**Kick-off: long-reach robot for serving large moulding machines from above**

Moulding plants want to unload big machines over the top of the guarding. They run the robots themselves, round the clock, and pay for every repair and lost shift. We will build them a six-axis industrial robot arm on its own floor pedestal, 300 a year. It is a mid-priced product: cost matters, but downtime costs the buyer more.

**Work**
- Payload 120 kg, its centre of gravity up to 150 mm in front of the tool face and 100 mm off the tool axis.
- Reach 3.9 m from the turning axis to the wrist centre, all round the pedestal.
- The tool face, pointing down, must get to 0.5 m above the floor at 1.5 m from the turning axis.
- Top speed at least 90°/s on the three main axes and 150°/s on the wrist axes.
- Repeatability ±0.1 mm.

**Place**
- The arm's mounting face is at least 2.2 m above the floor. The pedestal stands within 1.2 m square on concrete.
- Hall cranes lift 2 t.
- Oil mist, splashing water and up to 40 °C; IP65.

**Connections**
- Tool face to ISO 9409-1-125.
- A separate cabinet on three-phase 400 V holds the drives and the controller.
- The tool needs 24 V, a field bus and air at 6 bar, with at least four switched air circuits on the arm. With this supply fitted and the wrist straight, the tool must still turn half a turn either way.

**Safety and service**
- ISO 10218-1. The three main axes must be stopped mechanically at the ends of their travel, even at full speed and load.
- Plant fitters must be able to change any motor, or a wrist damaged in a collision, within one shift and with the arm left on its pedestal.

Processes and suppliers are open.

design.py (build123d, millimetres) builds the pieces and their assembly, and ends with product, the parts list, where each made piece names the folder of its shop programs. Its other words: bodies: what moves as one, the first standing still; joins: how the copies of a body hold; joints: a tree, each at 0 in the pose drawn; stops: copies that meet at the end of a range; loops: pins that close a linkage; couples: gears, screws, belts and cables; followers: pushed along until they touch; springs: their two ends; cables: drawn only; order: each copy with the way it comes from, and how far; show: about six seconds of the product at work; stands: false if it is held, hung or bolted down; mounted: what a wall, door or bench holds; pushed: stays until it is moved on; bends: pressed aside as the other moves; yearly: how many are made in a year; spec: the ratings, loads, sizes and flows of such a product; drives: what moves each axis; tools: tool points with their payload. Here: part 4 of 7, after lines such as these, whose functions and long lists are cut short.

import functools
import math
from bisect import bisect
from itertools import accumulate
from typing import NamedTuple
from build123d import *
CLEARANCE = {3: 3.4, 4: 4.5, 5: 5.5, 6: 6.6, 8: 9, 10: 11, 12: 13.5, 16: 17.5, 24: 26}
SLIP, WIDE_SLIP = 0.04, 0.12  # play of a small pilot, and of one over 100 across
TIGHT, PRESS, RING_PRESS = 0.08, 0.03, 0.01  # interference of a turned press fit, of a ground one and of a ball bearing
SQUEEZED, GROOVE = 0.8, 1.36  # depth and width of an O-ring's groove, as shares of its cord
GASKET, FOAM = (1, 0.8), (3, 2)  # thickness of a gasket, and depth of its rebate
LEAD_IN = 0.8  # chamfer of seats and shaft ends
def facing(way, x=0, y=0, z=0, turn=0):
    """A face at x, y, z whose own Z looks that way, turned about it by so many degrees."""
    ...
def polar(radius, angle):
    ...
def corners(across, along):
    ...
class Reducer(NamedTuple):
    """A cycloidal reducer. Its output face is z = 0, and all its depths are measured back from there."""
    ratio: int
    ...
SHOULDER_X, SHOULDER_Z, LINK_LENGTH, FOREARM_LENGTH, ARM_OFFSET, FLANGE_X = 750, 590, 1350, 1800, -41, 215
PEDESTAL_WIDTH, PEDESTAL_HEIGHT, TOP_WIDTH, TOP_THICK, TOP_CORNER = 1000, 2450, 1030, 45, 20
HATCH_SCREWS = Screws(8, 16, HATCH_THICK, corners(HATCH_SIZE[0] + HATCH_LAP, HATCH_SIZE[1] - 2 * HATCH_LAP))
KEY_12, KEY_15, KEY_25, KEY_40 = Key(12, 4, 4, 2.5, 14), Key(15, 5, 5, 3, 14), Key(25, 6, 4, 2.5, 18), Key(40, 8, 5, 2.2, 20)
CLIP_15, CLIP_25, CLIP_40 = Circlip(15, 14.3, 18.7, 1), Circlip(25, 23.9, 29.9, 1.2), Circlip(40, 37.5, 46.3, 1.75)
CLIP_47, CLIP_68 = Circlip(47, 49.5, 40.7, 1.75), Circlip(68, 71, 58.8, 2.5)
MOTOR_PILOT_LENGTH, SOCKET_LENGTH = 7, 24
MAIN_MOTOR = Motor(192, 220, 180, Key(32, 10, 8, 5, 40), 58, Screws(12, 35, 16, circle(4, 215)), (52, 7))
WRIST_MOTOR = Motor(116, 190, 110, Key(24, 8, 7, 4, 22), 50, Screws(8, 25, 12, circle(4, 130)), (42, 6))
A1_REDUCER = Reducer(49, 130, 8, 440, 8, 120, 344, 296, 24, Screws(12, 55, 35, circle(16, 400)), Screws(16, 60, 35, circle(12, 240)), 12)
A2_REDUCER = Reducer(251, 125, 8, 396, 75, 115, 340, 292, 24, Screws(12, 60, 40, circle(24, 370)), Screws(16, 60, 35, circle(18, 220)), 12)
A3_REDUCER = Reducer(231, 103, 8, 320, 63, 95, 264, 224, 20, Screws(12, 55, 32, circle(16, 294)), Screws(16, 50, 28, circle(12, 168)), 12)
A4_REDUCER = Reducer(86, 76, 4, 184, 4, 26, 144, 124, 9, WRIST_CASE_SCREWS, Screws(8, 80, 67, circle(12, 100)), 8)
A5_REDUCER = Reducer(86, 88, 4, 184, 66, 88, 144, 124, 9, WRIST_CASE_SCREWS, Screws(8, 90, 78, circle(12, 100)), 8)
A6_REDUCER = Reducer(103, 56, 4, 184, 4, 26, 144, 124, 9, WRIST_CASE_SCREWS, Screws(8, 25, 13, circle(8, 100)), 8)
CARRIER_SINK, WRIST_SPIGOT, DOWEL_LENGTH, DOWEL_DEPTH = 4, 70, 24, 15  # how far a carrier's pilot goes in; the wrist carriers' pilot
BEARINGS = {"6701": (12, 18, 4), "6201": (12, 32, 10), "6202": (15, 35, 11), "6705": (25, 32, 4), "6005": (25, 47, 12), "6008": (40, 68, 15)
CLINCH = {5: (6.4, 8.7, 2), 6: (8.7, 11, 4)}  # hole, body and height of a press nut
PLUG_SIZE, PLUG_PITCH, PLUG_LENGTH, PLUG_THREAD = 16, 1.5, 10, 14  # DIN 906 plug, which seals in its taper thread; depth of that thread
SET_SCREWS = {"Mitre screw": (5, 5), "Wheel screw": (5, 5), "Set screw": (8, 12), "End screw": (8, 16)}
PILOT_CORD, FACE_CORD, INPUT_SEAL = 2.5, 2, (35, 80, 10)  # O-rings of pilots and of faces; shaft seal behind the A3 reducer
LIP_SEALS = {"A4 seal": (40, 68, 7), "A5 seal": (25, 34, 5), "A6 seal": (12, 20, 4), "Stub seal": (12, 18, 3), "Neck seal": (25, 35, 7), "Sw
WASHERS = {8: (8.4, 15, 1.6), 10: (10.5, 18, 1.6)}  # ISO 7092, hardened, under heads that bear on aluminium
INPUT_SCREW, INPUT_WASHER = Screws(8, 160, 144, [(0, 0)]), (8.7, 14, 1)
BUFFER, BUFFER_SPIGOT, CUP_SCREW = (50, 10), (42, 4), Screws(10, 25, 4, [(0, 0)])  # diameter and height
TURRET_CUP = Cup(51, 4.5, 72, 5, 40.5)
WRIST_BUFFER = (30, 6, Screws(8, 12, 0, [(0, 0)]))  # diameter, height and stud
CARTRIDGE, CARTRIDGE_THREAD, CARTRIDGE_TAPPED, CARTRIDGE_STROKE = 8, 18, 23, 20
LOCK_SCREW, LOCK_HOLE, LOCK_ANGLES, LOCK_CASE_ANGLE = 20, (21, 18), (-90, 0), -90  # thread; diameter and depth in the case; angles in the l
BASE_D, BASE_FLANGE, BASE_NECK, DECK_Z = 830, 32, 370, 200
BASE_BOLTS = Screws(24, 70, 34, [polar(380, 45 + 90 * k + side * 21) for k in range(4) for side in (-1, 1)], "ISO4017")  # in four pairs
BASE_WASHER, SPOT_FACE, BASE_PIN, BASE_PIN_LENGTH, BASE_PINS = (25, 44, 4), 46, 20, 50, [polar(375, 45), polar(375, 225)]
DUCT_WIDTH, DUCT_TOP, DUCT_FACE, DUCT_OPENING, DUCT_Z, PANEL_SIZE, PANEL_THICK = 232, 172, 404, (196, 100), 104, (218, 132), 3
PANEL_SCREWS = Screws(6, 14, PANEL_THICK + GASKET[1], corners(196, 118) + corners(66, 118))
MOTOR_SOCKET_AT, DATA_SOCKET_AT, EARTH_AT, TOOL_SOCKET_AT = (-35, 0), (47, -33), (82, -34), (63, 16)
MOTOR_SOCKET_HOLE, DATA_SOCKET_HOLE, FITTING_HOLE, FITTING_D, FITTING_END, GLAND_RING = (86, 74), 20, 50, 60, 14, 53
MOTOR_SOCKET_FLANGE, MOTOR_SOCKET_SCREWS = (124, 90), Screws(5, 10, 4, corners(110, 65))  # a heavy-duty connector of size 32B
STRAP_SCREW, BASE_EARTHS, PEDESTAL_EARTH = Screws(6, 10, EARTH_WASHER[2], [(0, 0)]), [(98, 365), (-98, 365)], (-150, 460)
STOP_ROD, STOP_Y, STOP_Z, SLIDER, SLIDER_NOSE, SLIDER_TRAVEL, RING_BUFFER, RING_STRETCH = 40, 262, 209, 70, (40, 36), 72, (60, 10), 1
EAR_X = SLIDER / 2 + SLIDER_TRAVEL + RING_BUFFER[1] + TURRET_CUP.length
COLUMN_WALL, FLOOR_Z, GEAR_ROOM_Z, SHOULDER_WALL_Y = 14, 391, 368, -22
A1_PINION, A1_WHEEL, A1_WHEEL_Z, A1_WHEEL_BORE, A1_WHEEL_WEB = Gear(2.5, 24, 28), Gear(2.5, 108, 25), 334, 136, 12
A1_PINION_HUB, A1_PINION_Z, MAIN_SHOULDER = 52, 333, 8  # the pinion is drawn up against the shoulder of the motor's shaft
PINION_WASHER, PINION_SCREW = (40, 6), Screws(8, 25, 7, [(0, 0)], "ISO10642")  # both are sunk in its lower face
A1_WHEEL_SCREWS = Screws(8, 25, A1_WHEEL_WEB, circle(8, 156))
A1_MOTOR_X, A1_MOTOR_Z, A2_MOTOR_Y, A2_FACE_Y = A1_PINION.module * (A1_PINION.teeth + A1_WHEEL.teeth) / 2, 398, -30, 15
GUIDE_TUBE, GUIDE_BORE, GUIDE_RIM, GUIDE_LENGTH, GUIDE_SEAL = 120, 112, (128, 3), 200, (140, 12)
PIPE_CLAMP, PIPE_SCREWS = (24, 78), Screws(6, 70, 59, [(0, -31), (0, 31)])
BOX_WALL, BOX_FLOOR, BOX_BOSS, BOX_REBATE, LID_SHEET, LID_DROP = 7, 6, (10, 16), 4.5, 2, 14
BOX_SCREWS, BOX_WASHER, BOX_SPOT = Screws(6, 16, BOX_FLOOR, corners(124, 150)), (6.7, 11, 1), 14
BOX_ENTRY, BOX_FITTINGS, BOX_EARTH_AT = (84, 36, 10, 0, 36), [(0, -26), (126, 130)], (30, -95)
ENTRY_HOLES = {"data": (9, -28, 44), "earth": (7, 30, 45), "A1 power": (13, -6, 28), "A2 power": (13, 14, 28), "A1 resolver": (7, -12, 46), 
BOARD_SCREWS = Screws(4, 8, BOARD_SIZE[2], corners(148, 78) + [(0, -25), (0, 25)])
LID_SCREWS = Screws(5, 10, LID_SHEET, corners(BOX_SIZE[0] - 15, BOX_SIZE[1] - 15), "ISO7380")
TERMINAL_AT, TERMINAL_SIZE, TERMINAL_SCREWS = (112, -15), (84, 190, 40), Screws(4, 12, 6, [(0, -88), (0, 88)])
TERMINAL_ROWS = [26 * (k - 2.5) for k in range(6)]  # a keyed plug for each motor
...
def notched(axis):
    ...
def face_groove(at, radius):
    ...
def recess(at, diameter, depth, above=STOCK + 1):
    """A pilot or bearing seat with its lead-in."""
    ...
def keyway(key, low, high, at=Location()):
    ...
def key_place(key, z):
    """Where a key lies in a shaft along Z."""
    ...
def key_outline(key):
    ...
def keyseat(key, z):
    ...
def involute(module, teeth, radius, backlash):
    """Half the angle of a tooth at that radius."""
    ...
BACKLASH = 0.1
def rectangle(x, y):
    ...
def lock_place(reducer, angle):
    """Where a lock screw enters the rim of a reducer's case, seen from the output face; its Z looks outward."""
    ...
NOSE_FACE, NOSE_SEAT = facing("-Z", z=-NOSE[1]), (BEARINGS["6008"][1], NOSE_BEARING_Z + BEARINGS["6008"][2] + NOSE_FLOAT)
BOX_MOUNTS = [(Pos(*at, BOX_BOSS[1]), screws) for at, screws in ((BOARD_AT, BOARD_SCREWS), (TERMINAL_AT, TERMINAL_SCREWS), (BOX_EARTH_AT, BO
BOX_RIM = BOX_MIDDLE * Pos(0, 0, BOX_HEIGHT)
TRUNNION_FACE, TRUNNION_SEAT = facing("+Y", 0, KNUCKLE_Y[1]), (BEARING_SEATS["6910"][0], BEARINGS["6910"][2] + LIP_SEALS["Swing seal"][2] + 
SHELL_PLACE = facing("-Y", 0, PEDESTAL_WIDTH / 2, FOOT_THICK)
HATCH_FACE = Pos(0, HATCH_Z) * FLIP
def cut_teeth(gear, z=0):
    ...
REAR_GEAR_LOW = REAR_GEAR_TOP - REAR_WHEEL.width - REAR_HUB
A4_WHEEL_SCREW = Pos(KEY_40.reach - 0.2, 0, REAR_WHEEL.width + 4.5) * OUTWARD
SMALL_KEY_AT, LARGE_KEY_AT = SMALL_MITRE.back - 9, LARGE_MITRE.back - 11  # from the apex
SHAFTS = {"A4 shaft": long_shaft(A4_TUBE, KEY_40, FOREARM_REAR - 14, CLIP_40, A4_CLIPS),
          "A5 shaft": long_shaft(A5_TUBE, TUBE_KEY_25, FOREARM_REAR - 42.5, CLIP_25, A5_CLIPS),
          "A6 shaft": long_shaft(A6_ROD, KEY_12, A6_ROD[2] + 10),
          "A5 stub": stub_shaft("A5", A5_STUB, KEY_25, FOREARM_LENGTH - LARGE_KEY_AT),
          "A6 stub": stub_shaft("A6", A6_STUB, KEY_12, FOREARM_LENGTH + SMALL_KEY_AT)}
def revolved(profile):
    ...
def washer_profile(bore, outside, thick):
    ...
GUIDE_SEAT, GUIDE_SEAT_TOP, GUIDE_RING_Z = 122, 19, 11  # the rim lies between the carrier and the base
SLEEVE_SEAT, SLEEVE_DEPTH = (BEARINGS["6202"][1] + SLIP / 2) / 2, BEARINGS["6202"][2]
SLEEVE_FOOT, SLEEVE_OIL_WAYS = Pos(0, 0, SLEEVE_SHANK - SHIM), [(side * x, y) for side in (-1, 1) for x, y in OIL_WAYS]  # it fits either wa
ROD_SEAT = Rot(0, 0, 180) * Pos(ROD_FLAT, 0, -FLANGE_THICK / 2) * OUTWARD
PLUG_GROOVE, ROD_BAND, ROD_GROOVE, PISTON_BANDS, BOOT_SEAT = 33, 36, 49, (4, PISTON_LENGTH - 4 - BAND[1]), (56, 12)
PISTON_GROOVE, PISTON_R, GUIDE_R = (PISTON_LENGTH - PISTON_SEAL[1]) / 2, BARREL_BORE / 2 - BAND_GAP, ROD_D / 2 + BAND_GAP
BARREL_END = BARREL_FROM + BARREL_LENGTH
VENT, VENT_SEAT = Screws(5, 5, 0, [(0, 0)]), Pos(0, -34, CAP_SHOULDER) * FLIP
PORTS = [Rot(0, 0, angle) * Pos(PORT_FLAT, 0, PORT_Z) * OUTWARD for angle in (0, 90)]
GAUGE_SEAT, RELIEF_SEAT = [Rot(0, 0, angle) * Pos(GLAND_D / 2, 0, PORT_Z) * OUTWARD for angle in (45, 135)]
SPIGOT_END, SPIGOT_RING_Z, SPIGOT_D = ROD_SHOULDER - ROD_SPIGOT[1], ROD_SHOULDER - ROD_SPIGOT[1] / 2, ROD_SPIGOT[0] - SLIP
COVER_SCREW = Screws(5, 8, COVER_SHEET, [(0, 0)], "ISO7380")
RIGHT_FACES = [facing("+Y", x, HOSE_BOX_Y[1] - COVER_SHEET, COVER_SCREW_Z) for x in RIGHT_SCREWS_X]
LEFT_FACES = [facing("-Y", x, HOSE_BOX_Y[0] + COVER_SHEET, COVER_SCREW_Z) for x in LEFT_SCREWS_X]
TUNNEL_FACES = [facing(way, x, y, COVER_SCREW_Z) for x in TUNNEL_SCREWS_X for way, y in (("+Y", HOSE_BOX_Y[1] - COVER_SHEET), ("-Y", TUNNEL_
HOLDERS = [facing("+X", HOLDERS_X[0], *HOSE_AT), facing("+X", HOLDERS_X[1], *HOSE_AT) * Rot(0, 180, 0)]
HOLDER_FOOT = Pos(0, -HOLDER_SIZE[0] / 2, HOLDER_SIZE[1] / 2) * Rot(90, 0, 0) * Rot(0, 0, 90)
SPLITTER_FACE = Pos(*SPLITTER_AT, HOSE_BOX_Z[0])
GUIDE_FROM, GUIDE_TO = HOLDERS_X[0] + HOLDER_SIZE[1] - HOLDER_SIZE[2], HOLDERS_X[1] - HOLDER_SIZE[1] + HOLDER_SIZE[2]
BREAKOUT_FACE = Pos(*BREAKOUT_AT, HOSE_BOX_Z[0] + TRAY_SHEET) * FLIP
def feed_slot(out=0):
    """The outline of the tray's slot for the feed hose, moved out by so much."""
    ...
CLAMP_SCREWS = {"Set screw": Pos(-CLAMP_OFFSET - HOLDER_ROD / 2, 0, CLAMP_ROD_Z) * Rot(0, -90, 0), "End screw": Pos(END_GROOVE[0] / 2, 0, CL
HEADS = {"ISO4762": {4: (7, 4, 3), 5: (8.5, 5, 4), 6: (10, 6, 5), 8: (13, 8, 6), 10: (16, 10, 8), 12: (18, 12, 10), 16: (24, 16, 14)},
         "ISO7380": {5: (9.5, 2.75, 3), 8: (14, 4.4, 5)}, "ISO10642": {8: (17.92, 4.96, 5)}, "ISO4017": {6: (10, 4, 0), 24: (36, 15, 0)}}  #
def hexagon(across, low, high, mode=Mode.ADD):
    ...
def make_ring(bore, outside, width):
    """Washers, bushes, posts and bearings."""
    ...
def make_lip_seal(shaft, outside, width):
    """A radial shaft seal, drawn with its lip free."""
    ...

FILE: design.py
def mitre_screw(mitre):
    """Where the tip of a mitre gear's set screw bears on the key."""
    return Pos(mitre.key.shaft / 2 - mitre.key.sunk + mitre.key.height, 0, mitre.back - 6.5) * OUTWARD

@functools.cache
def make_mitre(mitre):
    """A straight mitre gear along Z, its apex at the origin, with a gap and its keyway on +X."""
    gear, c = mitre.gear, math.sqrt(0.5)
    radius = gear.module * gear.teeth / 2
    toe, cone = 1 - gear.width * c / radius, radius / c
    at = lambda high, k=1: ((radius + high * c) * k, (radius - high * c) * k)
    low, bore = -1.5 * gear.module, mitre.key.shaft / 2 - 0.01
    front, back = at(low, toe)[1], at(-2 * gear.module)

    def gap(k):
        def flank(high, side):
            angle = 180 * c / gear.teeth - involute(gear.module, gear.teeth / c, cone + high, 1.5 * BACKLASH)
            along, across = polar(cone + high, angle)
            r, z = at(along - cone, k)
            return Vector(r, side * across * k, z)
        left, right = [[flank(h * gear.module, side) for h in (-1.25, 0, 1.2)] for side in (-1, 1)]
        return Wire([Edge.make_three_point_arc(*left), Edge.make_line(left[2], right[2]), Edge.make_three_point_arc(*right[::-1]), Edge.make_line(right[0], left[0])])

    with BuildPart() as wheel:
        turned([(bore, front), at(low, toe), at(gear.module, toe), at(gear.module), back, (mitre.hub / 2, back[1]), (mitre.hub / 2, mitre.back - SHIM), (bore, mitre.back - SHIM)])
        cutter = Solid.make_loft([gap(toe - 0.05), gap(1.05)], ruled=True)
        with PolarLocations(0, gear.teeth):
            add(cutter, mode=Mode.SUBTRACT)
        keyway(mitre.key, 0, mitre.back + 1)
        bored(SET_SCREWS["Mitre screw"][0], -1, 8, mitre_screw(mitre))
    return wheel.part


def motor_zones(motor):
    """Radius of the room and of the rotor; where the stator, the brake and the resolver lie."""
    length = motor.length
    return 0.36 * motor.square, 0.22 * motor.square, (motor.screws.grip + 12, 0.55 * length), (0.7 * length, 0.82 * length), (0.87 * length, 0.94 * length)


def motor_socket(motor, side):
    """Power and brake on side -1, resolver and temperature on side 1."""
    return Pos(motor.square / 2, side * 23, motor.length - 62) * OUTWARD


MOTOR_BEARING_WIDTH = 12


def motor_bearings(motor):
    """Bore and outside of the rotor's two bearings, and where they start."""
    return motor.key.shaft + 6.1, motor.key.shaft + 32, (motor.screws.grip - MOTOR_BEARING_WIDTH, motor_zones(motor)[2][1] + 8)


def make_motor_bearing(motor):
    bore, outside, _ = motor_bearings(motor)
    return make_ring(bore, outside - 0.04, MOTOR_BEARING_WIDTH)


def make_motor_seal(motor):
    """It runs on the shoulder of the shaft."""
    return make_lip_seal(motor.key.shaft + 6, *motor.seal)


@functools.cache
def make_motor_housing(motor):
    room, _, stator, brake, _ = motor_zones(motor)
    side, grip, shaft, pilot = motor.square, motor.screws.grip, motor.key.shaft / 2 + 3.05, (motor.pilot - WIDE_SLIP) / 2
    with BuildPart() as housing:
        raised(outline([(*p, side / 16) for p in rectangle((-side / 2, side / 2), (-side / 2, side / 2))]), 0, motor.length - 30)
        notch = side - 2 * (motor.screws.points[0][0] - motor.screws.size - 1)
        for x, y in corners(side, side):
            raised(oblong(notch, notch, motor.screws.size, x, y), grip, motor.length, mode=Mode.SUBTRACT)
        turned([(0, motor.length - 30), (0.44 * side, motor.length - 30), (0.42 * side, motor.length, -8), (0.1 * side, motor.length), (0.1 * side, motor.length - 3), (0, motor.length - 3)])
        turned([(0, -MOTOR_PILOT_LENGTH), (pilot, -MOTOR_PILOT_LENGTH, 0.5), *ring_groove(2 * pilot, motor.pilot, -MOTOR_PILOT_LENGTH / 2, PILOT_CORD), (pilot, 0), (0, 0)])
        for way, diameter in ((-1, 28), (1, 22)):
            rod(diameter, -1, SOCKET_LENGTH, motor_socket(motor, way))
        turned([(0, -20), (shaft, -20), (shaft, grip), (room, grip), (room, stator[1] + 8), (shaft, stator[1] + 8), (shaft, brake[0] - 6), (room * 0.9, brake[0] - 6),
                (room * 0.9, motor.length - 8), (0, motor.length - 8)], mode=Mode.SUBTRACT)
        _, outside, seats = motor_bearings(motor)
        for z in seats:
            bored(outside, z, z + MOTOR_BEARING_WIDTH)
        recess(Pos(0, 0, -MOTOR_PILOT_LENGTH) * FLIP, *motor.seal)
        cleared(Location(), motor.screws)
    return housing.part


@functools.cache
def make_motor_rotor(motor):
    room, drum_r, stator, brake, resolver = motor_zones(motor)
    r, grip, shoulder = motor.key.shaft / 2, motor.screws.grip, MOTOR_SHOULDER if motor is WRIST_MOTOR else MAIN_SHOULDER
    with BuildPart() as rotor:
        turned([(0, -motor.shaft_length), (r, -motor.shaft_length, LEAD_IN), (r, -shoulder), (r + 3, -shoulder), (r + 3, grip + 0.05), (r + 7, grip + 0.05), (r + 7, stator[0]), (drum_r, stator[0]),
                (drum_r, stator[1]), (r + 7, stator[1]), (r + 7, stator[1] + 7.95), (r + 3, stator[1] + 7.95), (r + 3, brake[0] - 4), (room * 0.8, brake[0] - 4), (room * 0.8, brake[0] - 0.3),
                (r, brake[0] - 0.3), (r, resolver[1]), (0, resolver[1])])
        raised(key_outline(motor.key), 0, motor.key.height, key_place(motor.key, 3 + motor.key.length / 2 - motor.shaft_length))
        tapped(Pos(0, 0, -motor.shaft_length) * FLIP, GEAR_SCREW if motor is WRIST_MOTOR else PINION_SCREW)
    return rotor.part


@functools.cache
def make_motor_part(motor, part):
    room, drum_r, stator, brake, resolver = motor_zones(motor)
    r = motor.key.shaft / 2
    if part == "resolver":
        return revolved([(r + 0.5, resolver[0]), (r + 14, resolver[0]), (r + 14, resolver[1] - 3), (room * 0.9, resolver[1] - 3), (room * 0.9, resolver[1]), (r + 0.5, resolver[1])])
    return revolved(rectangle((drum_r + 0.6, room), stator) if part == "stator" else rectangle((r + 2, room * 0.9), brake))


def reducer_zones(reducer):
    """Radius of the bearing seats and of the journal; the width of the carrier's flanges and of a bearing."""
    seat = (reducer.body + reducer.carrier) / 4
    return seat, seat - reducer.race, round(0.6 * reducer.race + 2), reducer.race + 2


def main_bearings(reducer):
    _, _, rim, width = reducer_zones(reducer)
    return [-reducer.gap - rim - width, rim - reducer.length]


def case_face(reducer):
    """The face of the casting that the case is screwed to, in the reducer's coordinates."""
    return Pos(0, 0, -reducer.flange_from) * FLIP if reducer is A5_REDUCER else Pos(0, 0, -reducer.flange_to)


CASE_CORD, NOTCH, SPIDER = 3, (28, 45), (12, 6)  # the spider of the A5 reducer bears the end of its input shaft
MAIN_REDUCERS, THROUGH_BOLTED = (A1_REDUCER, A2_REDUCER, A3_REDUCER), (A4_REDUCER, A5_REDUCER)
CARRIER_RING, COVER_RING = 114, 139  # O-rings round the screws of a through-bolted carrier, and under the A5 cover
INNER_RING = 78  # O-ring inside the screws of the A4 carrier, whose holes lead into the dry extension


@functools.cache
def make_reducer_case(reducer):
    seat, journal, _, width = reducer_zones(reducer)
    front, rear = main_bearings(reducer)
    body, screws = (reducer.body - WIDE_SLIP) / 2, reducer.case_screws
    with BuildPart() as case:
        turned([(seat, -reducer.gap), (body, -reducer.gap, 0.5), (body, -reducer.length, 0.5), (seat, -reducer.length), (seat, rear + width), (journal + 2, rear + width), (journal + 2, front), (seat, front)])
        turned([(body - 1, -reducer.flange_from), (reducer.flange / 2, -reducer.flange_from, 1.5), (reducer.flange / 2, -reducer.flange_to, 1), (body - 1, -reducer.flange_to)])
        cleared(case_face(reducer), screws, HEADS["ISO4762"][screws.size][0] + 2, 100)
        if reducer is not A5_REDUCER:
            turned(rectangle((reducer.body / 2 - SQUEEZED * CASE_CORD, body + 1), (-reducer.flange_to - 6, -reducer.flange_to - 2)), mode=Mode.SUBTRACT)
        if reducer is A1_REDUCER:
            plugged_holes("A1 case")
            notched("A1")
            for x, y in screws.points:
                at = case_face(reducer) * Rot(0, 0, math.degrees(math.atan2(y, x))) * Pos(math.hypot(x, y), 0, screws.grip + NOTCH[1] / 2) * OUTWARD
                raised(oblong(NOTCH[1], NOTCH[0], 3), -13, 30, at, mode=Mode.SUBTRACT)
        if reducer is A4_REDUCER:
            notched("A4")
        if reducer in (A2_REDUCER, A3_REDUCER):
            bored(LOCK_HOLE[0], -LOCK_HOLE[1], 1, lock_place(reducer, LOCK_CASE_ANGLE))
        if reducer is A5_REDUCER:
            rear = Pos(0, 0, -reducer.length) * FLIP
            tapped(rear, A5_COVER_SCREWS)
            face_groove(rear, (COVER_RING + FACE_CORD) / 2)
            turned(rectangle((seat - 4, seat + 0.5), (0, SPIDER[1])), rear)
            rod(44, 0, SPIDER[1], rear)
            for turn in (0, 90):
                block((2 - seat, seat - 2), (-SPIDER[0] / 2, SPIDER[0] / 2), (0, SPIDER[1]), rear * Rot(0, 0, turn))
            bored(2 * input_profile(reducer)[-1][0] + 0.1, 0, SPIDER[1], rear)
    return case.part


def input_profile(reducer):
    """The outside of a reducer's input shaft, from its inner end, with the collar that its own bearings hold; that of A3 has none, as its motor holds it."""
    if reducer is A1_REDUCER:
        top = DECK_Z - A1_WHEEL_Z
        return [(75, -24), (75, -60), (80, -60), (80, -70), (75, -70), (75, top + 24), (88, top + 24), (88, top), ((A1_WHEEL_BORE - SLIP) / 2, top), ((A1_WHEEL_BORE - SLIP) / 2, top - 5)]
    if reducer is A2_REDUCER:
        face = A2_MOTOR_Y - A2_OUT_Y
        return [(15, -12), (15, -40), (22, -40), (22, -50), (15, -50), (15, face + 62), (24, face + 62), (24, face + 10)]
    if reducer is A3_REDUCER:
        face, track = A3_MOTOR_Y - A3_OUT_Y, [(r, -reducer.length - z) for r, z in ((15, -6), (INPUT_SEAL[0] / 2, 1), (INPUT_SEAL[0] / 2, 18), (15, 22))]
        return [(15, -12), *track, (15, face + 66), (24, face + 56), (24, face + MAIN_SHOULDER)]
    r = 27 if reducer is A4_REDUCER else 15
    collar = [(r, -20), (r + 5, -20), (r + 5, -28), (r, -28)]
    if reducer is A5_REDUCER:
        shoulder = -KNUCKLE_Y[0] - LARGE_MITRE.back
        return [(KEY_25.shaft / 2, shoulder + 22), (KEY_25.shaft / 2, shoulder), (r, shoulder), *collar, (r, -reducer.length - SPIDER[1])]
    if reducer is A6_REDUCER:
        shoulder = CROSS_X + SMALL_MITRE.back - FLANGE_X + FLANGE_THICK
        return [(r, -8), *collar, (r, shoulder), (KEY_15.shaft / 2, shoulder), (KEY_15.shaft / 2, shoulder - 18)]
    spline = SPLINES["A4"]
    return [(r, -8), *collar, (r, -reducer.length), (spline.tip, -reducer.length), (spline.tip, -reducer.length - SPLINE_RELIEF - spline.width)]


def input_key(reducer):
    """The key of the mitre gear on the input shaft of A5 or A6, and where it lies."""
    return (KEY_25, -KNUCKLE_Y[0] - LARGE_KEY_AT) if reducer is A5_REDUCER else (KEY_15, input_profile(reducer)[-1][1] + 9)


def closed(profile):
    return [(0, profile[0][1]), *profile, (0, profile[-1][1])]


@functools.cache
def make_reducer_input(reducer):
    profile = input_profile(reducer)
    end = profile[-1][1]
    with BuildPart() as shaft:
        turned(closed(profile))
        if reducer is A1_REDUCER:
            bored(GUIDE_TUBE + 4, end, 0)
            tapped(Pos(0, 0, end + 5) * FLIP, A1_WHEEL_SCREWS)
        elif reducer is A2_REDUCER:
            bored(MAIN_MOTOR.key.shaft, end, end + 49)
            keyway(MAIN_MOTOR.key, end, end + 49)
        elif reducer is A3_REDUCER:
            tip = end + MAIN_MOTOR.shaft_length - MAIN_SHOULDER
            bored(MAIN_MOTOR.key.shaft, end, tip + 1)
            keyway(MAIN_MOTOR.key, end, tip - 2)
            cleared(Pos(0, 0, tip - INPUT_WASHER[2]), INPUT_SCREW, INPUT_WASHER[1] + 1, reducer.length)
        elif reducer is A4_REDUCER:
            bored(A4_INPUT_BORE, end, 0)
            cut_teeth(SPLINES["A4"], end)
        else:
            keyseat(*input_key(reducer))
    return shaft.part


@functools.cache
def make_reducer_carrier(reducer):
    _, journal, rim, _ = reducer_zones(reducer)
    r, front, rear, screws = (reducer.carrier - WIDE_SLIP) / 2, -reducer.gap - rim + 0.05, rim - reducer.length - 0.05, reducer.carrier_screws
    with BuildPart() as carrier:
        turned(closed([(r, 0, LEAD_IN), (r, front), (journal - 0.05, front), (journal - 0.05, rear), (r, rear), (r, 0.5 - reducer.length)]))
        if reducer in THROUGH_BOLTED:
            cleared(FLIP, screws, 14)
            face_groove(Location(), (CARRIER_RING + FACE_CORD) / 2)
        else:
            tapped(Location(), screws)
        if reducer not in MAIN_REDUCERS:
            turned(closed([((WRIST_SPIGOT - SLIP) / 2, CARRIER_SINK - 0.5, 0.5), ((WRIST_SPIGOT - SLIP) / 2, 0)]))
        bored(reducer.dowel, -DOWEL_LENGTH / 2, 1, points=reducer.dowel_at)
        with Locations((0, 0, -0.05), (0, 0, 0.05)):
            add(Solid.revolve(Plane.XZ * outline(closed([(radius + 0.05, z) for radius, z in input_profile(reducer)])), 360, Axis.Z), mode=Mode.SUBTRACT)
        if reducer is A1_REDUCER:
            bored(GUIDE_SEAT, -30, 1)
            bored(GUIDE_RIM[0], -GUIDE_RIM[1], 1)
        if reducer is A4_REDUCER:
            bored(LIP_SEALS["Neck seal"][1], -12, 10)
            face_groove(Location(), (INNER_RING + FACE_CORD) / 2)
    return carrier.part


@functools.cache
def make_main_bearing(reducer):
    seat, journal, _, width = reducer_zones(reducer)
    return make_ring(2 * journal, 2 * seat, width)


@functools.cache
def make_output_seal(reducer):
    seat, _, rim, _ = reducer_zones(reducer)
    return make_lip_seal(reducer.carrier, 2 * seat, rim - 2)


def make_coupling():
    with BuildPart() as coupling:
        turned(washer_profile(A6_ROD[0] - SLIP, *COUPLING))
        keyway(KEY_12, -1, COUPLING[1])
        motor_end = COUPLING[1] + MOTOR_SHOULDER - WRIST_MOTOR.shaft_length - 1
        bored(WRIST_MOTOR.key.shaft, motor_end, COUPLING[1] + 1)
        keyway(WRIST_MOTOR.key, motor_end, COUPLING[1] + 1)
    return coupling.part


def make_oil_plug():
    with BuildPart() as piece:
        turned(closed([(PLUG_SIZE / 2, -PLUG_LENGTH, 0.8), (PLUG_SIZE / 2, 0)]))
        hexagon(8, -5, 1, Mode.SUBTRACT)
    return piece.part


def make_cartridge(reach):
    """Its pin is drawn at rest."""
    with BuildPart() as cartridge:
        turned([(0, -reach), (2, 2 - reach), (2, 4 - reach), (3.25, 4 - reach), (3.25, -CARTRIDGE_THREAD), (CARTRIDGE / 2, -CARTRIDGE_THREAD, 0.6), (CARTRIDGE / 2, 0), (7, 0), (7, 19, 1.5), (0, 19)])
        hexagon(15, 0, 7)
    return cartridge.part


def make_safety_valve():
    with BuildPart() as valve:
        turned(closed([(GAUGE_PORT / 2, -12, 1), (GAUGE_PORT / 2, 0), (9, 0), (9, 12), (12, 12), (12, 58, 2)]))
        hexagon(27, 12, 24)
    return valve.part


def make_breather():
    with BuildPart() as breather:
        turned(closed([(VENT.size / 2, -VENT.length, 0.5), (VENT.size / 2, 0), (3.5, 0), (3, 8, -1)]))
        hexagon(8, 0, 3)
    return breather.part


def make_buffer():
    (diameter, height), (spigot, depth) = BUFFER, BUFFER_SPIGOT
    return revolved(closed([((spigot + TIGHT) / 2, -depth, 0.5), ((spigot + TIGHT) / 2, 0), (diameter / 2, 0), (diameter / 2, height, -4)]))


def make_wrist_buffer():
    diameter, height, stud = WRIST_BUFFER
    return revolved(closed([(stud.size / 2, -stud.length, 0.8), (stud.size / 2, 0), (diameter / 2, 0), (diameter / 2, height, -4)]))


def make_rod_end():
    with BuildPart() as eye:
        turned(closed([(EYE_D / 2, -EYE_WIDTH / 2 + 2, -4), (EYE_D / 2, EYE_WIDTH / 2 - 2, -4)]), OUTWARD)
        rod(PIN_SHANK - 2, -EYE_WIDTH / 2, EYE_WIDTH / 2, OUTWARD)
        turned(closed([(16, 40), (BOOT_SEAT[0] / 2, 62), (BOOT_SEAT[0] / 2, EYE_SHANK, 1)]))
        mouth = [(PIN_D / 2, EYE_WIDTH / 2 - PIN_FILLET), (PIN_D / 2 + PIN_FILLET + 1, EYE_WIDTH / 2 + 1)]
        turned(closed([*[(r, -z) for r, z in mouth[::-1]], *mouth]), OUTWARD, Mode.SUBTRACT)
        bored(ROD_THREAD, EYE_SHANK - ROD_STUD - 4, EYE_SHANK + 1)
    return eye.part


def make_accumulator():
    with BuildPart() as accumulator:
        turned(closed([(PORT / 2, -14, 1), (PORT / 2, 0), (16, 0), (16, 28), (85, 32, -66), (85, 211, -66), (12, 213), (12, 225, 2)]))
        face_groove(FLIP, (PORT_SEAL + FACE_CORD) / 2)
    return accumulator.part


def make_gauge():
    with BuildPart() as gauge:
        turned(closed([(GAUGE_PORT / 2, -12, 1), (GAUGE_PORT / 2, 0), (9, 0), (9, 16), (28, 16, -4), (28, 42, 1), (25, 42), (25, 40)]))
    return gauge.part


def make_bellows(length, folds=28, deep=7):
    r, cuff = BOOT_SEAT[0] / 2, BOOT_SEAT[1]
    inside = [(r, 0), (r, cuff), *[(r + deep * (k % 2), cuff + k * (length - 2 * cuff) / (2 * folds)) for k in range(1, 2 * folds)], (r - 0.3, length - cuff), (r - 0.3, length)]
    return revolved([*inside, *[(radius + 1.5, z) for radius, z in inside[::-1]]])


def make_bulkhead(thread, outside, height, bore, sealed=False):
    """A socket, gland or conduit fitting that a lock nut holds in a wall."""
    with BuildPart() as fitting:
        turned([(bore / 2, -FITTING_END), (thread / 2, -FITTING_END, 0.8), (thread / 2, 0), (outside / 2, 0), (outside / 2, 6), (outside / 2 - 2, 6), (outside / 2 - 2, height, 1), (bore / 2, height)])
        if sealed:
            face_groove(FLIP, (GLAND_RING + FACE_CORD) / 2)
    return fitting.part


def make_nut(thread, across, height=5):
    with BuildPart() as nut:
        hexagon(across, 0, height)
        bored(thread, -1, height + 1)
    return nut.part


def make_press_nut(size):
    hole, body, height = CLINCH[size]
    return revolved([(size / 2, -0.9), (hole / 2, -0.9), (hole / 2, 0), (body / 2, 0), (body / 2, height), (size / 2, height)])


def make_harness_clamp():
    """Its two halves are drawn as one."""
    length, width, middle = HARNESS_CLAMP
    with BuildPart() as clamp:
        raised(oblong(length, width, 5), 0, HARNESS_SCREWS.grip)
        for diameter, lane in zip((HARNESS_D, FEED_D), HOSE_LANES):
            bored(diameter, -length, length, facing("+X", 0, -lane, middle))
        cleared(Location(), HARNESS_SCREWS)
    return clamp.part


def make_pipe_clamp(diameter):
    """Its two halves are drawn as one."""
    with BuildPart() as clamp:
        raised(oblong(*PIPE_CLAMP, 5), 0, PIPE_SCREWS.grip)
        bored(diameter, -PIPE_CLAMP[0], PIPE_CLAMP[0], facing("+X", z=HARNESS_CLAMP[2]))
        cleared(Location(), PIPE_SCREWS)
    return clamp.part


def make_breakout():
    length, width, height = BREAKOUT_SIZE
    with BuildPart() as breakout:
        raised(oblong(length, width, 3), -height, 0)
        bored(FEED_D, -length, length, facing("+X", z=BREAKOUT_FACE.position.Z - HOSE_AT[1]))
        tapped(Location(), BREAKOUT_SCREWS)
    return breakout.part


def make_grommet(tube=10):
    r, thick = AIR_HOLE / 2, 2 * COVER_SHEET
    return revolved([(tube / 2, -2), (r + 1, -2, 1), (r + 1, 0), (r, 0), (r, thick), (r + 2, thick), (r + 2, thick + 2, 1.5), (tube / 2, thick + 2)])


def make_slot_guard():
    thick, reach = SLOT_GUARD
    with BuildPart() as guard:
        raised(feed_slot(), 0, TRAY_SHEET)
        for z in (-thick, TRAY_SHEET):
            raised(feed_slot(reach), z, z + thick)
        raised(feed_slot(-thick), -thick - 1, TRAY_SHEET + thick + 1, mode=Mode.SUBTRACT)
    return guard.part


def make_cable_entry():
    width, height, radius, x, y = BOX_ENTRY
    with BuildPart() as entry:
        raised(oblong(width + 1, height + 1, radius + 0.5, x, y), -6, BOX_FLOOR)
        raised(oblong(width + 8, height + 8, radius + 4, x, y), BOX_FLOOR, BOX_FLOOR + 4)
        for diameter, *at in ENTRY_HOLES.values():
            bored(diameter, -7, BOX_FLOOR + 5, points=[at])
    return entry.part


def make_motor_socket():
    with BuildPart() as socket:
        raised(oblong(*MOTOR_SOCKET_FLANGE, 4), 0, MOTOR_SOCKET_SCREWS.grip)
        raised(oblong(MOTOR_SOCKET_HOLE[0] - 2, MOTOR_SOCKET_HOLE[1] - 2, 3), -20, 28)
        raised(oblong(MOTOR_SOCKET_HOLE[0] - 8, MOTOR_SOCKET_HOLE[1] - 8, 2), 12, 29, mode=Mode.SUBTRACT)
        cleared(Location(), MOTOR_SOCKET_SCREWS)
    return socket.part


def make_terminal_block():
    width, length, height = TERMINAL_SIZE
    with BuildPart() as terminals:
        raised(oblong(width, length, 3), 0, TERMINAL_SCREWS.grip)
        block((-width / 2, width / 2), (15 - length / 2, length / 2 - 15), (0, height))
        for y in TERMINAL_ROWS:
            raised(oblong(width - 8, 20, 2, 0, y), height - 8, height + 1, mode=Mode.SUBTRACT)
        cleared(Location(), TERMINAL_SCREWS)
    return terminals.part


def make_splitter():
    length, width, height = SPLITTER_SIZE
    with BuildPart() as splitter:
        raised(oblong(length, height, 8, 0, -height / 2), -width / 2, width / 2, facing("-Y"))
        tapped(Location(), SPLITTER_SCREWS)
    return splitter.part


def unit_foot(at, length, width, count):
    raised(oblong(length, width, 4), 0, UNIT_SCREWS.grip - COVER_SHEET)
    bored(CLEARANCE[UNIT_SCREWS.size], -1, UNIT_SCREWS.grip, Pos(-at[0], -at[1]), UNIT_SCREWS.points[2 * count:2 * count + 2])


def make_regulator():
    with BuildPart() as regulator:
        unit_foot(REGULATOR_AT, 108, 70, 0)
        raised(oblong(72, 96, 8), 0, 62)
        turned(closed([(12, 60), (12, 68), (40, 68, -4), (40, 96, 1), (36, 96), (36, 92)]))
        turned(closed([(20, 30), (20, 52), (24, 52), (22, 98, -5)]), Pos(0, 0, 38) * Rot(0, -90, 0))
        bored(16, UNIT_SCREWS.grip - COVER_SHEET, 70, points=[(-46, 0)])
    return regulator.part


def make_air_filter():
    with BuildPart() as bowl:
        unit_foot(FILTER_AT, 296, 30, 1)
        for x in (-90, 90):
            block((x - 15, x + 15), (-15, 15), (0, 60))
        turned(closed([(22, -125, 3), (22, -70), (19, -70), (19, 125, -15)]), Pos(0, 0, 62) * OUTWARD)
    return bowl.part


def make_valve_terminal():
    with BuildPart() as valves:
        unit_foot(VALVES_AT, 164, 84, 2)
        raised(oblong(128, 84, 4), 0, 46)
        for k in range(5):
            raised(oblong(21, 76, 2, 24 * k - 48), 46, 84)
    return valves.part


def make_wear_ring():
    return revolved([(HOSE_D / 2 - HOSE_FOLD, -WEAR_RING[1] / 2), (WEAR_RING[0] / 2, -WEAR_RING[1] / 2, -9), (WEAR_RING[0] / 2, WEAR_RING[1] / 2, -9), (HOSE_D / 2 - HOSE_FOLD, WEAR_RING[1] / 2)])


END_PIECE_HEIGHT = 140


def make_end_piece():
    r, (low, high) = END_PIECE_D / 2 - 0.1, [(side * END_GROOVE[1] - CLAMP_THICK) / 2 for side in (-1, 1)]
    return revolved([(22, -CLAMP_THICK), (r, -CLAMP_THICK, 1), (r, low), (END_GROOVE[0] / 2, low), (END_GROOVE[0] / 2, high), (r, high), (r, 0), (64, 0, 4),
                     (64, 55), (56, 55), (56, 105, -30), (42, END_PIECE_HEIGHT - 15), (42, END_PIECE_HEIGHT, 2), (HOSE_D / 2 + 0.5, END_PIECE_HEIGHT),
                     (HOSE_D / 2 + 0.5, 60), (22, 60)])


# ======== Where every copy lies, and on which body

def spot(frame, x=0, y=0, z=0):
    return [round(v, 4) for v in (frame * Pos(x, y, z)).position]


def way(frame, x=0, y=0, z=1):
    return [round(v, 8) for v in ((frame * Pos(x, y, z)).position - frame.position).normalized()]


def up(z):
    return Pos(0, 0, z)


def heading(point, ahead):
    """A place at that point whose Z looks toward another."""
    return Plane(Vector(*point), z_dir=Vector(*ahead) - Vector(*point)).location


PANEL, BOX, REAR, EXTENSION_FACE = BASE * PANEL_FACE * up(GASKET[1]), COLUMN * TAIL_FACE, FOREARM * REAR_FACE, FOREARM * FRONT_FACE
BOARD_FACE, TERMINAL_FACE, EARTH_FACE = [BOX * at for at, _ in BOX_MOUNTS]
SHAFT_LINE, HEAD_LINE = FOREARM * facing("+X", 0, 0, ARM_OFFSET), SWING * facing("+X", CROSS_X)
CROSS_LINES = [SWING * facing("+Y"), SWING * facing("+Y", CROSS_X)]
# Meshing wheels are set so that a tooth meets a gap
A1_PHASE, REAR_PHASE, A5_PHASE, CROSS_PHASE = [180 / gear.teeth for gear in (A1_PINION, MOTOR_GEAR, LARGE_MITRE.gear, SMALL_MITRE.gear)]
SIDE_PHASE = 180 / SIDE_GEAR.teeth - CROSS_PHASE
CROSS_SHAFTS = [("first cross shaft", CROSS_LINES[0] * Rot(0, 0, CROSS_PHASE)), ("second cross shaft", CROSS_LINES[1] * Rot(0, 0, SIDE_PHASE))]
SLEEVES = [("swing frame", at * up(SMALL_MITRE.back)) for at in CROSS_LINES]
A6_PHASE = Rot(0, 0, CROSS_PHASE - SIDE_PHASE)


class Gearing(NamedTuple):
    """A reducer and the bodies and places of its case, its carrier and its input shaft."""
    reducer: Reducer
    case: tuple
    carrier: tuple
    shaft: tuple
    grams: tuple


def gearing(reducer, case, carrier, shaft, turn, grams):
    return Gearing(reducer, case, carrier, (shaft, (carrier if reducer is A5_REDUCER else case)[1] * Rot(0, 0, turn)), grams)

GEARINGS = {
    "A1": gearing(A1_REDUCER, ("column", COLUMN * DECK_FACE * FLIP), ("base", BASE * DECK_FACE * FLIP), "A1 wheel", 0, (62000, 42000, 6300, 4500)),
    "A2": gearing(A2_REDUCER, ("column", COLUMN * A2_SEAT * up(A2_REDUCER.flange_to)), ("link arm", LINK * A2_OUT), "A2 rotor", 180, (25500, 54000, 1000, 4400)),
    "A3": gearing(A3_REDUCER, ("forearm", FOREARM * A3_SEAT * up(A3_REDUCER.flange_to)), ("link arm", LINK * A3_OUT), "A3 rotor", 0, (14000, 26000, 1400, 2300)),
    "A4": gearing(A4_REDUCER, ("forearm", EXTENSION_FACE * up(EXTENSION_LENGTH + A4_REDUCER.flange_to)), ("neck", WRIST * A4_OUT), "A4 shaft", 0, (3600, 4600, 700, 300)),
    "A5": gearing(A5_REDUCER, ("swing frame", SWING * A5_OUT), ("neck", WRIST * A5_OUT), "A5 input", A5_PHASE, (4000, 6400, 600, 300)),
    "A6": gearing(A6_REDUCER, ("swing frame", SWING * A6_SEAT * up(A6_REDUCER.flange_to)), ("flange", FLANGE * facing("+X", -FLANGE_THICK)), "A6 input", CROSS_PHASE - SIDE_PHASE, (2800, 4300, 300, 300))}
MOTORS = {"Main motor": [("A1", "column", COLUMN * A1_MOTOR_SEAT, A1_PHASE), ("A2", "column", COLUMN * A2_MOTOR_SEAT, 0), ("A3", "forearm", FOREARM * A3_MOTOR_SEAT, 0)],
          "Wrist motor": [(axis, "forearm", REAR * seat * Rot(0, 0, 180), 180 + REAR_PHASE * (axis != "A6")) for axis, seat in CASE_SEATS.items()]}  # axis, body, seat, turn of the rotor
MOTOR_SIZES = {"Main motor": MAIN_MOTOR, "Wrist motor": WRIST_MOTOR}
FLOATING = {"A5": "A5 rotor with A4", "A6": "A6 rotor with A5"}
ROTORS = {axis: seat * Rot(0, 0, turn) for row in MOTORS.values() for axis, _, seat, turn in row}

REAR_EYE, FRONT_EYE = COLUMN * Pos(REAR_PIN[0], BALANCE_Y, REAR_PIN[1]), LINK * LEVER_SEAT * up(BALANCE_Y - SHOULDER_FACE_Y)
BALANCE_LENGTH = (FRONT_EYE.position - REAR_EYE.position).length
CYLINDER = Plane(REAR_EYE.position, x_dir=way(COLUMN, 0, 1, 0), z_dir=FRONT_EYE.position - REAR_EYE.position).location
GLAND_PLACE, ROD_PLACE = CYLINDER * up(BARREL_END) * Rot(0, 0, GLAND_TURN), CYLINDER * up(BALANCE_LENGTH)
BELLOWS_FROM = BARREL_END + GLAND_LENGTH - BOOT_SEAT[1]
BELLOWS_LENGTH = round(BALANCE_LENGTH - EYE_SHANK + BOOT_SEAT[1] - BELLOWS_FROM, 1)
PINS = [("column", COLUMN * REAR_PIN_SEAT), ("link arm", LINK * LEVER_SEAT)]
CUPS = {axis: [(body, frame * at) for at in CUP_SEATS[axis]] for axis, body, frame in (("A2", "column", COLUMN), ("A3", "forearm", FOREARM))}
UPPER_CLAMP, LOWER_CLAMP, DROP_CLAMP = COLUMN * UPPER_CLAMP_SEAT, BASE * LOWER_CLAMP_SEAT, up(PEDESTAL_HEIGHT - TOP_THICK) * DROP_CLAMP_SEAT
A1_CLAMPS = [("column", UPPER_CLAMP), ("base", LOWER_CLAMP), ("base", DROP_CLAMP)]
TRAY_CLAMPS, RAIL_CLAMP = [FOREARM * at for at in TRAY_CLAMP_SEATS], FOREARM * Pos(PADS_X[1], 0, PAD_Z) * RAIL_CLAMP_SEAT

GUIDE_PLACE, BOX_TOP = FOREARM * facing("+X", GUIDE_FROM, *HOSE_AT), FOREARM * up(HOSE_BOX_Z[1])
TOOL_FACE = FLANGE * facing("+X")
CLAMP = FLANGE * facing("+X", -FLANGE_THICK / 2 - CLAMP_ROD_Z, CLAMP_Y, -CLAMP_OFFSET, -90)
HOSE_RUN, WEAR_RINGS_AT = [(1200, -170, 120), (1720, -250, -103)], (0.21, 0.35, 0.54, 0.83)  # the hose's straight, and the rings' places along it
HOSE_LINE, HOSE_STRAIGHT = FOREARM * heading(*HOSE_RUN), math.dist(*HOSE_RUN)
WEAR_RINGS = [(f"hose guard {k}", HOSE_LINE * up(share * HOSE_STRAIGHT)) for k, share in enumerate(WEAR_RINGS_AT, 1)]
A1_PINION_PLACE, A1_WHEEL_PLACE = ROTORS["A1"] * up(A1_PINION_Z - A1_MOTOR_Z), COLUMN * up(A1_WHEEL_Z)
A5_COVER_FACE = GEARINGS["A5"].case[1] * up(-A5_REDUCER.length) * FLIP
NOSE_END = EXTENSION_FACE * NOSE_FACE
SHAFT_BEARINGS = {
    "6008": [("A4 shaft", "forearm", REAR * up(A4_BEARING_Z - BEARINGS["6008"][2])), ("A4 shaft", "forearm", NOSE_END * up(-NOSE_BEARING_Z - BEARINGS["6008"][2]))],
    "6005": [("A5 shaft", "neck", WRIST * facing("+X", -LARGE_MITRE.back - BEARINGS["6005"][2])), ("A5 shaft", "neck", WRIST * facing("-X", CARRIER_SINK + BEARINGS["6005"][2] - NECK_LENGTH)),
             ("A5 shaft", "forearm", REAR * up(A5_BEARING_Z))],
    "6705": [("A5 shaft", "A4 shaft", SHAFT_LINE * up(x)) for x in STEADIES["6705"]],
    "6701": [("A6 rotor", "A5 shaft", SHAFT_LINE * up(x)) for x in (*STEADIES["6701"], A5_STUB[2] + STUB_BORE[1] - BEARINGS["6701"][2])],
    "6201": [("A6 rotor", "neck", WRIST * facing("+X", SMALL_MITRE.back))],
    "6202": [(shaft, body, at * up(z)) for (shaft, _), (body, at) in zip(CROSS_SHAFTS, SLEEVES) for z in (0, SLEEVE[1] - SLEEVE_DEPTH)],
    "6910": [("swing frame", "neck", WRIST * TRUNNION_FACE * up(-TRUNNION_SEAT[1]))]}  # body of the inner ring, of the outer ring, place
SHAFT_BODIES = {"A4 shaft": "A4 shaft", "A5 shaft": "A5 shaft", "A5 stub": "A5 shaft", "A6 shaft": "A6 rotor", "A6 stub": "A6 rotor"}
CIRCLIPS = {"Circlip 15": CLIP_15, "Circlip 25": CLIP_25, "Circlip 40": CLIP_40, "Circlip 47": CLIP_47, "Circlip 68": CLIP_68}


def clip_place(clip, at, z, side=1):
    return at * up(clip_groove(clip, z, side)[0] + 0.05)


def shaft_keys(*names):
    return [(SHAFT_BODIES[name], SHAFT_LINE * key_place(SHAFTS[name].key, SHAFTS[name].key_at)) for name in names]


def carrier_face(axis):
    """The tapped face of a carrier's screws."""
    body, at = GEARINGS[axis].carrier
    return body, at * FLIP if GEARINGS[axis].reducer in THROUGH_BOLTED else at


def case_seat(axis):
    body, at = GEARINGS[axis].case
    return body, at * case_face(GEARINGS[axis].reducer)


def on(body, *places):
    return [(body, at) for at in places]


# Screws of M8 and over are of class 12.9 and are torqued; in aluminium only to 16 kN (M8), 25 kN (M10) and 45 kN (M12), which its threads and faces bear
# All screws, studs and set screws go in with thread-locking compound
SCREWS = {  # each joint's screws and its tapped faces
    "Hatch screw": (HATCH_SCREWS, on("base", SHELL_PLACE * HATCH_FACE)),
    "Base bolt": (BASE_BOLTS, on("base", BASE)),
    "Panel screw": (PANEL_SCREWS, on("base", BASE * PANEL_FACE)),
    "Socket screw": (MOTOR_SOCKET_SCREWS, on("base", PANEL * Pos(*MOTOR_SOCKET_AT, PANEL_THICK))),
    "Earth bolt": (EARTH_SCREW, on("base", PANEL * Pos(*EARTH_AT))),
    "Strap screw": (STRAP_SCREW, on("base", *[BASE * at for at in BASE_EARTH_SEATS], up(PEDESTAL_HEIGHT - TOP_THICK) * PEDESTAL_EARTH_SEAT)),
    "Pinion screw": (PINION_SCREW, on("A1 rotor", ROTORS["A1"] * up(-MAIN_MOTOR.shaft_length) * FLIP)),
    "Input screw": (INPUT_SCREW, on("A3 rotor", ROTORS["A3"] * up(-MAIN_MOTOR.shaft_length) * FLIP)),
    "Cup screw": (CUP_SCREW, CUPS["A2"] + CUPS["A3"]),
    "Sleeve screw": (SLEEVE_SCREWS, [(body, at * SLEEVE_FOOT) for body, at in SLEEVES]),
    "A1 wheel screw": (A1_WHEEL_SCREWS, on("A1 wheel", A1_WHEEL_PLACE)),
    **{f"{axis} case screw": (g.reducer.case_screws, [case_seat(axis)]) for axis, g in GEARINGS.items()},
    **{f"{axis} carrier screw": (g.reducer.carrier_screws, [carrier_face(axis)]) for axis, g in GEARINGS.items()},
    "Main motor screw": (MAIN_MOTOR.screws, [(body, seat) for _, body, seat, _ in MOTORS["Main motor"]]),
    "Wrist motor screw": (WRIST_MOTOR.screws, [(body, seat) for _, body, seat, _ in MOTORS["Wrist motor"]]),
    "Box screw": (BOX_SCREWS, on("column", BOX)),
    "Lid screw": (LID_SCREWS, on("column", BOX * BOX_RIM)),
    "Board screw": (BOARD_SCREWS, on("column", BOARD_FACE)),
    "Terminal screw": (TERMINAL_SCREWS, on("column", TERMINAL_FACE)),
    "Earth screw": (BOX_EARTH_SCREW, [("column", EARTH_FACE), ("link arm", LINK * LINK_EARTH_SEAT)]),
    "Cable clamp screw": (A1_CLAMP_SCREWS, A1_CLAMPS),
    "Clamp cap screw": (A1_CAP_SCREWS, [(body, at * A1_CAP_FACE) for body, at in A1_CLAMPS]),
    "Harness screw": (HARNESS_SCREWS, on("link arm", *[LINK * at for at in CLAMP_SEATS])),
    "Pipe screw": (PIPE_SCREWS, on("column", *[COLUMN * at for at in PIPE_SEATS]) + on("forearm", *TRAY_CLAMPS, RAIL_CLAMP)),
    "Shoulder cover screw": (COVER_SCREWS, on("link arm", LINK * COVER_SEAT)),
    "Pin screw": (PIN_SCREW, [(body, at * up(-PIN_SUNK)) for body, at in PINS]),
    "Extension screw": (EXTENSION_SCREWS, on("forearm", EXTENSION_FACE)),
    "Gear case screw": (CASE_SCREWS, on("forearm", REAR)),
    "Gear screw": (GEAR_SCREW, [(f"{axis} rotor", ROTORS[axis] * up(-WRIST_MOTOR.shaft_length) * FLIP) for axis in ("A4", "A5")]),
    "A5 cover screw": (A5_COVER_SCREWS, on("swing frame", A5_COVER_FACE)),
    "Side cover screw": (SIDE_COVER_SCREWS, on("swing frame", SWING * SIDE_FACE)),
    "Rail screw": (RAIL_SCREWS, on("forearm", FOREARM * up(PAD_Z))),
    "Tray screw": (TRAY_SCREWS, on("forearm", FOREARM * up(HOSE_BOX_Z[0]))),
    "Holder screw": (HOLDER_SCREWS, on("forearm", *[FOREARM * at * HOLDER_FOOT for at in HOLDERS])),
    "Splitter screw": (SPLITTER_SCREWS, on("forearm", FOREARM * SPLITTER_FACE)),
    "Breakout screw": (BREAKOUT_SCREWS, on("forearm", FOREARM * BREAKOUT_FACE)),
    "Rod screw": (ROD_SCREWS, on("flange", TOOL_FACE * ROD_SEAT)),
    "Cover screw": (COVER_SCREW, on("forearm", *[FOREARM * at for at in RIGHT_FACES + LEFT_FACES + TUNNEL_FACES])),
    "Frame screw": (FRAME_SCREWS, on("forearm", BOX_TOP)),
    "Top screw": (TOP_SCREWS, on("forearm", BOX_TOP)),
    "Unit screw": (UNIT_SCREWS, on("forearm", BOX_TOP))}
BULKHEADS = [("base", PANEL * Pos(*TOOL_SOCKET_AT, PANEL_THICK), PANEL_THICK), *[("column", BOX * Pos(*at) * FLIP, BOX_FLOOR) for at in BOX_FITTINGS]]  # body, face, wall
PLUGGED = {"column": ("column", COLUMN), "A1 case": GEARINGS["A1"].case, "forearm": ("forearm", FOREARM), "gear case": ("forearm", REAR), "neck": ("neck", WRIST),
           "side cover": ("swing frame", SWING * SIDE_FACE)}
MITRES = {"Large mitre": (LARGE_MITRE, [("A5 shaft", WRIST * facing("-X")), ("A5 input", GEARINGS["A5"].shaft[1] * up(-KNUCKLE_Y[0]) * FLIP)]),
          "First mitre": (FIRST_MITRE, [("A6 rotor", WRIST * facing("+X"))]),
          "Small mitre": (SMALL_MITRE, [*CROSS_SHAFTS, ("A6 input", HEAD_LINE * A6_PHASE)])}
A4_WHEEL_PLACE = REAR * up(REAR_GEAR_LOW + REAR_WHEEL.width) * FLIP
SET_SCREW_TIPS = {**{name: on("flange", CLAMP * at) for name, at in CLAMP_SCREWS.items()},
                  "Wheel screw": on("A4 shaft", A4_WHEEL_PLACE * A4_WHEEL_SCREW),
                  "Mitre screw": [(body, at * mitre_screw(mitre)) for mitre, row in MITRES.values() for body, at in row]}
O_RINGS = {"Bore seal": (BORE_SEAL, CORD), "Spigot O-ring": (SPIGOT_SEAL, FACE_CORD), "Port O-ring": (PORT_SEAL, FACE_CORD), "Gland O-ring": (GLAND_RING, FACE_CORD),
           "Guide O-ring": (GUIDE_SEAT - 4, FACE_CORD), "Sleeve O-ring": (SLEEVE[0] - 4, FACE_CORD), "Extension O-ring": (EXTENSION_PILOT[0] - 4, PILOT_CORD)}  # bore, cord
IN_GROOVE = up((0.5 - SQUEEZED) * FACE_CORD)  # from a face to the middle of the O-ring that lies in it


def nuts_behind(name, sheet):
    screws, faces = SCREWS[name]
    return [(body, at * Pos(*point, -sheet) * FLIP) for body, at in faces for point in screws.points]


def washers_under(name):
    screws, faces = SCREWS[name]
    return [(body, at * Pos(*point, screws.grip - WASHERS[screws.size][2])) for body, at in faces for point in screws.points]


PLACES = {
    "Pedestal foot": on("base", Location()),
    "Pedestal front": on("base", Rot(0, 0, 180) * SHELL_PLACE),
    "Pedestal rear": on("base", SHELL_PLACE),
    "Pedestal top": on("base", up(PEDESTAL_HEIGHT - TOP_THICK)),
    "Pedestal bar": on("base", LOWER_CLAMP * BAR_SEAT.inverse()),
    "Hatch": on("base", SHELL_PLACE * HATCH_FACE),
    "Base": on("base", BASE),
    "Base pin": on("base", BASE * Pos(*BASE_PINS[0], -BASE_PIN_LENGTH / 2)),
    "Sword pin": on("base", BASE * Pos(*BASE_PINS[1], -BASE_PIN_LENGTH / 2) * Rot(0, 0, math.degrees(math.atan2(*BASE_PINS[0][::-1])))),
    "Stop rod": on("base", BASE * STOP_LINE),
    "Stop slider": on("stop slider", BASE * Pos(0, STOP_Y, STOP_Z)),
    "Ring buffer": on("base", *[BASE * STOP_LINE * turn * up(SLIDER / 2 + SLIDER_TRAVEL) for turn in (FLIP, Location())]),
    "Turret cup": on("base", *[BASE * STOP_LINE * turn * up(EAR_X - TURRET_CUP.length) for turn in (FLIP, Location())]),
    "Earth washer": on("base", PANEL * Pos(*EARTH_AT, PANEL_THICK)) + SCREWS["Strap screw"][1],
    "Panel gasket": on("base", PANEL * up(-GASKET[0])),
    "Base washer": on("base", *[BASE * Pos(*at, BASE_BOLTS.grip - BASE_WASHER[2]) for at in BASE_BOLTS.points]),
    "Connector panel": on("base", PANEL),
    "Motor socket": on("base", PANEL * Pos(*MOTOR_SOCKET_AT, PANEL_THICK)),
    "Data socket": on("base", PANEL * Pos(*DATA_SOCKET_AT, PANEL_THICK)),
    "Data socket nut": on("base", PANEL * Pos(*DATA_SOCKET_AT) * FLIP),
    "Socket nut": nuts_behind("Socket screw", PANEL_THICK),
    "Earth nut": nuts_behind("Earth bolt", 0),
    "Conduit fitting": [BULKHEADS[0][:2]],
    "Cable gland": [(body, at) for body, at, _ in BULKHEADS[1:]],
    "Gland O-ring": [(body, at * FLIP * IN_GROOVE) for body, at, _ in BULKHEADS],
    "Fitting nut": [(body, at * up(-sheet) * FLIP) for body, at, sheet in BULKHEADS],
    "Guide tube": on("base", BASE * DECK_FACE),
    "Guide O-ring": on("base", BASE * DECK_FACE * up(GUIDE_RING_Z)),
    "Guide seal": on("column", COLUMN * up(GEAR_ROOM_Z)),
    "Column": on("column", COLUMN),
    "A1 wheel": on("A1 wheel", A1_WHEEL_PLACE),
    "A1 pinion": on("A1 rotor", A1_PINION_PLACE),
    "Pinion washer": on("A1 rotor", A1_PINION_PLACE * up(PINION_WASHER[1]) * FLIP),
    "Input washer": [(body, at * up(INPUT_SCREW.grip - INPUT_WASHER[2])) for body, at in SCREWS["Input screw"][1]],
    "Board box": on("column", BOX),
    "Box washer": on("column", *[BOX * Pos(*at, BOX_FLOOR - BOX_WASHER[2]) for at in BOX_SCREWS.points]),
    "Lid gasket": on("column", BOX * BOX_RIM * up(-FOAM[1])),
    "Box lid": on("column", BOX * BOX_RIM),
    "Cable entry": on("column", BOX),
    "Press nut": nuts_behind("Cover screw", TRAY_SHEET) + [nut for name in ("Frame screw", "Unit screw", "Top screw") for nut in nuts_behind(name, COVER_SHEET)],
    "Grommet": on("forearm", *[BOX_TOP * Pos(*at, -COVER_SHEET) for at in AIR_HOLES[:3]]),
    "Outlet grommet": on("forearm", *[BOX_TOP * Pos(*at, -COVER_SHEET) for at in AIR_HOLES[3:]]),
    "Resolver board": on("column", BOARD_FACE),

    "Terminal block": on("column", TERMINAL_FACE),
    "Link arm": on("link arm", LINK),
    "Shoulder cover": on("link arm", LINK * COVER_SEAT),
    "Shoulder cup": CUPS["A2"],
    "Elbow cup": CUPS["A3"],
    "Buffer": [(body, at * up(stop.cup.length)) for axis, stop in STOPS.items() for body, at in CUPS[axis]],
    "Wrist buffer": on("swing frame", *[SWING * at for at in WRIST_BUFFER_SEATS]),
    "Cable clamp": A1_CLAMPS,
    "Cable clamp cap": A1_CLAMPS,
    "Harness clamp": SCREWS["Harness screw"][1],
    "Column clamp": on("column", COLUMN * PIPE_SEATS[0]),
    "Elbow clamp": on("forearm", TRAY_CLAMPS[0]),
    "Feed clamp": on("column", COLUMN * PIPE_SEATS[1]) + on("forearm", TRAY_CLAMPS[1], RAIL_CLAMP),
    "Clamp nut": on("forearm", *[at * Pos(*point, -TRAY_SHEET) * FLIP for at in TRAY_CLAMPS for point in PIPE_SCREWS.points]),
    "Slot guard": on("forearm", FOREARM * up(HOSE_BOX_Z[0])),
    "Oil plug": [(body, frame * at) for name, (body, frame) in PLUGGED.items() for at, _ in PLUGS[name]],
    "Zeroing cartridge": [(body, frame * CARTRIDGE_SEATS[axis]) for axis, body, frame in (("A1", "base", BASE), ("A2", "column", COLUMN), ("A3", "forearm", FOREARM), ("A6", "swing frame", SWING))],
    "Wrist cartridge": [("neck", WRIST * CARTRIDGE_SEATS["A4"]), ("swing frame", SWING * CARTRIDGE_SEATS["A5"])],
    "Zeroing pin": on("flange", TOOL_FACE * ZERO_PIN_SEAT),
    "Pivot pin": PINS,
    "Pin washer": [(body, at * up(PIN_TOP)) for body, at in PINS],
    "Rod end": [("cylinder", CYLINDER), ("piston rod", ROD_PLACE * FLIP)],
    "End cap": on("cylinder", CYLINDER),
    "Eye nut": on("cylinder", CYLINDER * up(EYE_SHANK)),
    "Barrel": on("cylinder", CYLINDER * up(BARREL_FROM)),
    "Gland": on("cylinder", GLAND_PLACE),
    "Piston rod": on("piston rod", ROD_PLACE),
    "Piston": on("piston rod", ROD_PLACE * up(-PISTON_BACK)),
    "Spigot O-ring": on("piston rod", ROD_PLACE * up(SPIGOT_RING_Z)),
    "Piston seal": on("piston rod", ROD_PLACE * up(PISTON_GROOVE - PISTON_BACK)),
    "Piston band": on("piston rod", *[ROD_PLACE * up(z + 0.1 - PISTON_BACK) for z in PISTON_BANDS]),
    "Bore seal": on("cylinder", *[at * up(PLUG_GROOVE + GROOVE_WIDTH / 2) for at in (CYLINDER * up(BARREL_FROM), GLAND_PLACE * FLIP)]),
    "Rod seal": on("cylinder", GLAND_PLACE * up(ROD_GROOVE + 0.35)),
    "Rod band": on("cylinder", GLAND_PLACE * up(ROD_BAND + 0.1)),
    "Safety valve": on("cylinder", GLAND_PLACE * RELIEF_SEAT),
    "Breather": on("cylinder", CYLINDER * VENT_SEAT),
    "Accumulator": on("cylinder", *[GLAND_PLACE * at for at in PORTS]),
    "Port O-ring": on("cylinder", *[GLAND_PLACE * at * FLIP * IN_GROOVE for at in PORTS]),
    "Pressure gauge": on("cylinder", GLAND_PLACE * GAUGE_SEAT),
    "Bellows": on("piston rod", CYLINDER * up(BELLOWS_FROM)),
    "Forearm": on("forearm", FOREARM),
    "Extension": on("forearm", EXTENSION_FACE),
    "Input seal": on("forearm", FOREARM * INPUT_SEAL_SEAT * up(-INPUT_SEAL[2])),
    "Extension O-ring": on("forearm", EXTENSION_FACE * up(-EXTENSION_PILOT[1] / 2)),
    "Case gasket": on("forearm", REAR),
    "Gear case": on("forearm", REAR),
    "Case dowel": on("forearm", REAR * Pos(*CASE_DOWELS[0], -DOWEL_LENGTH / 2)),
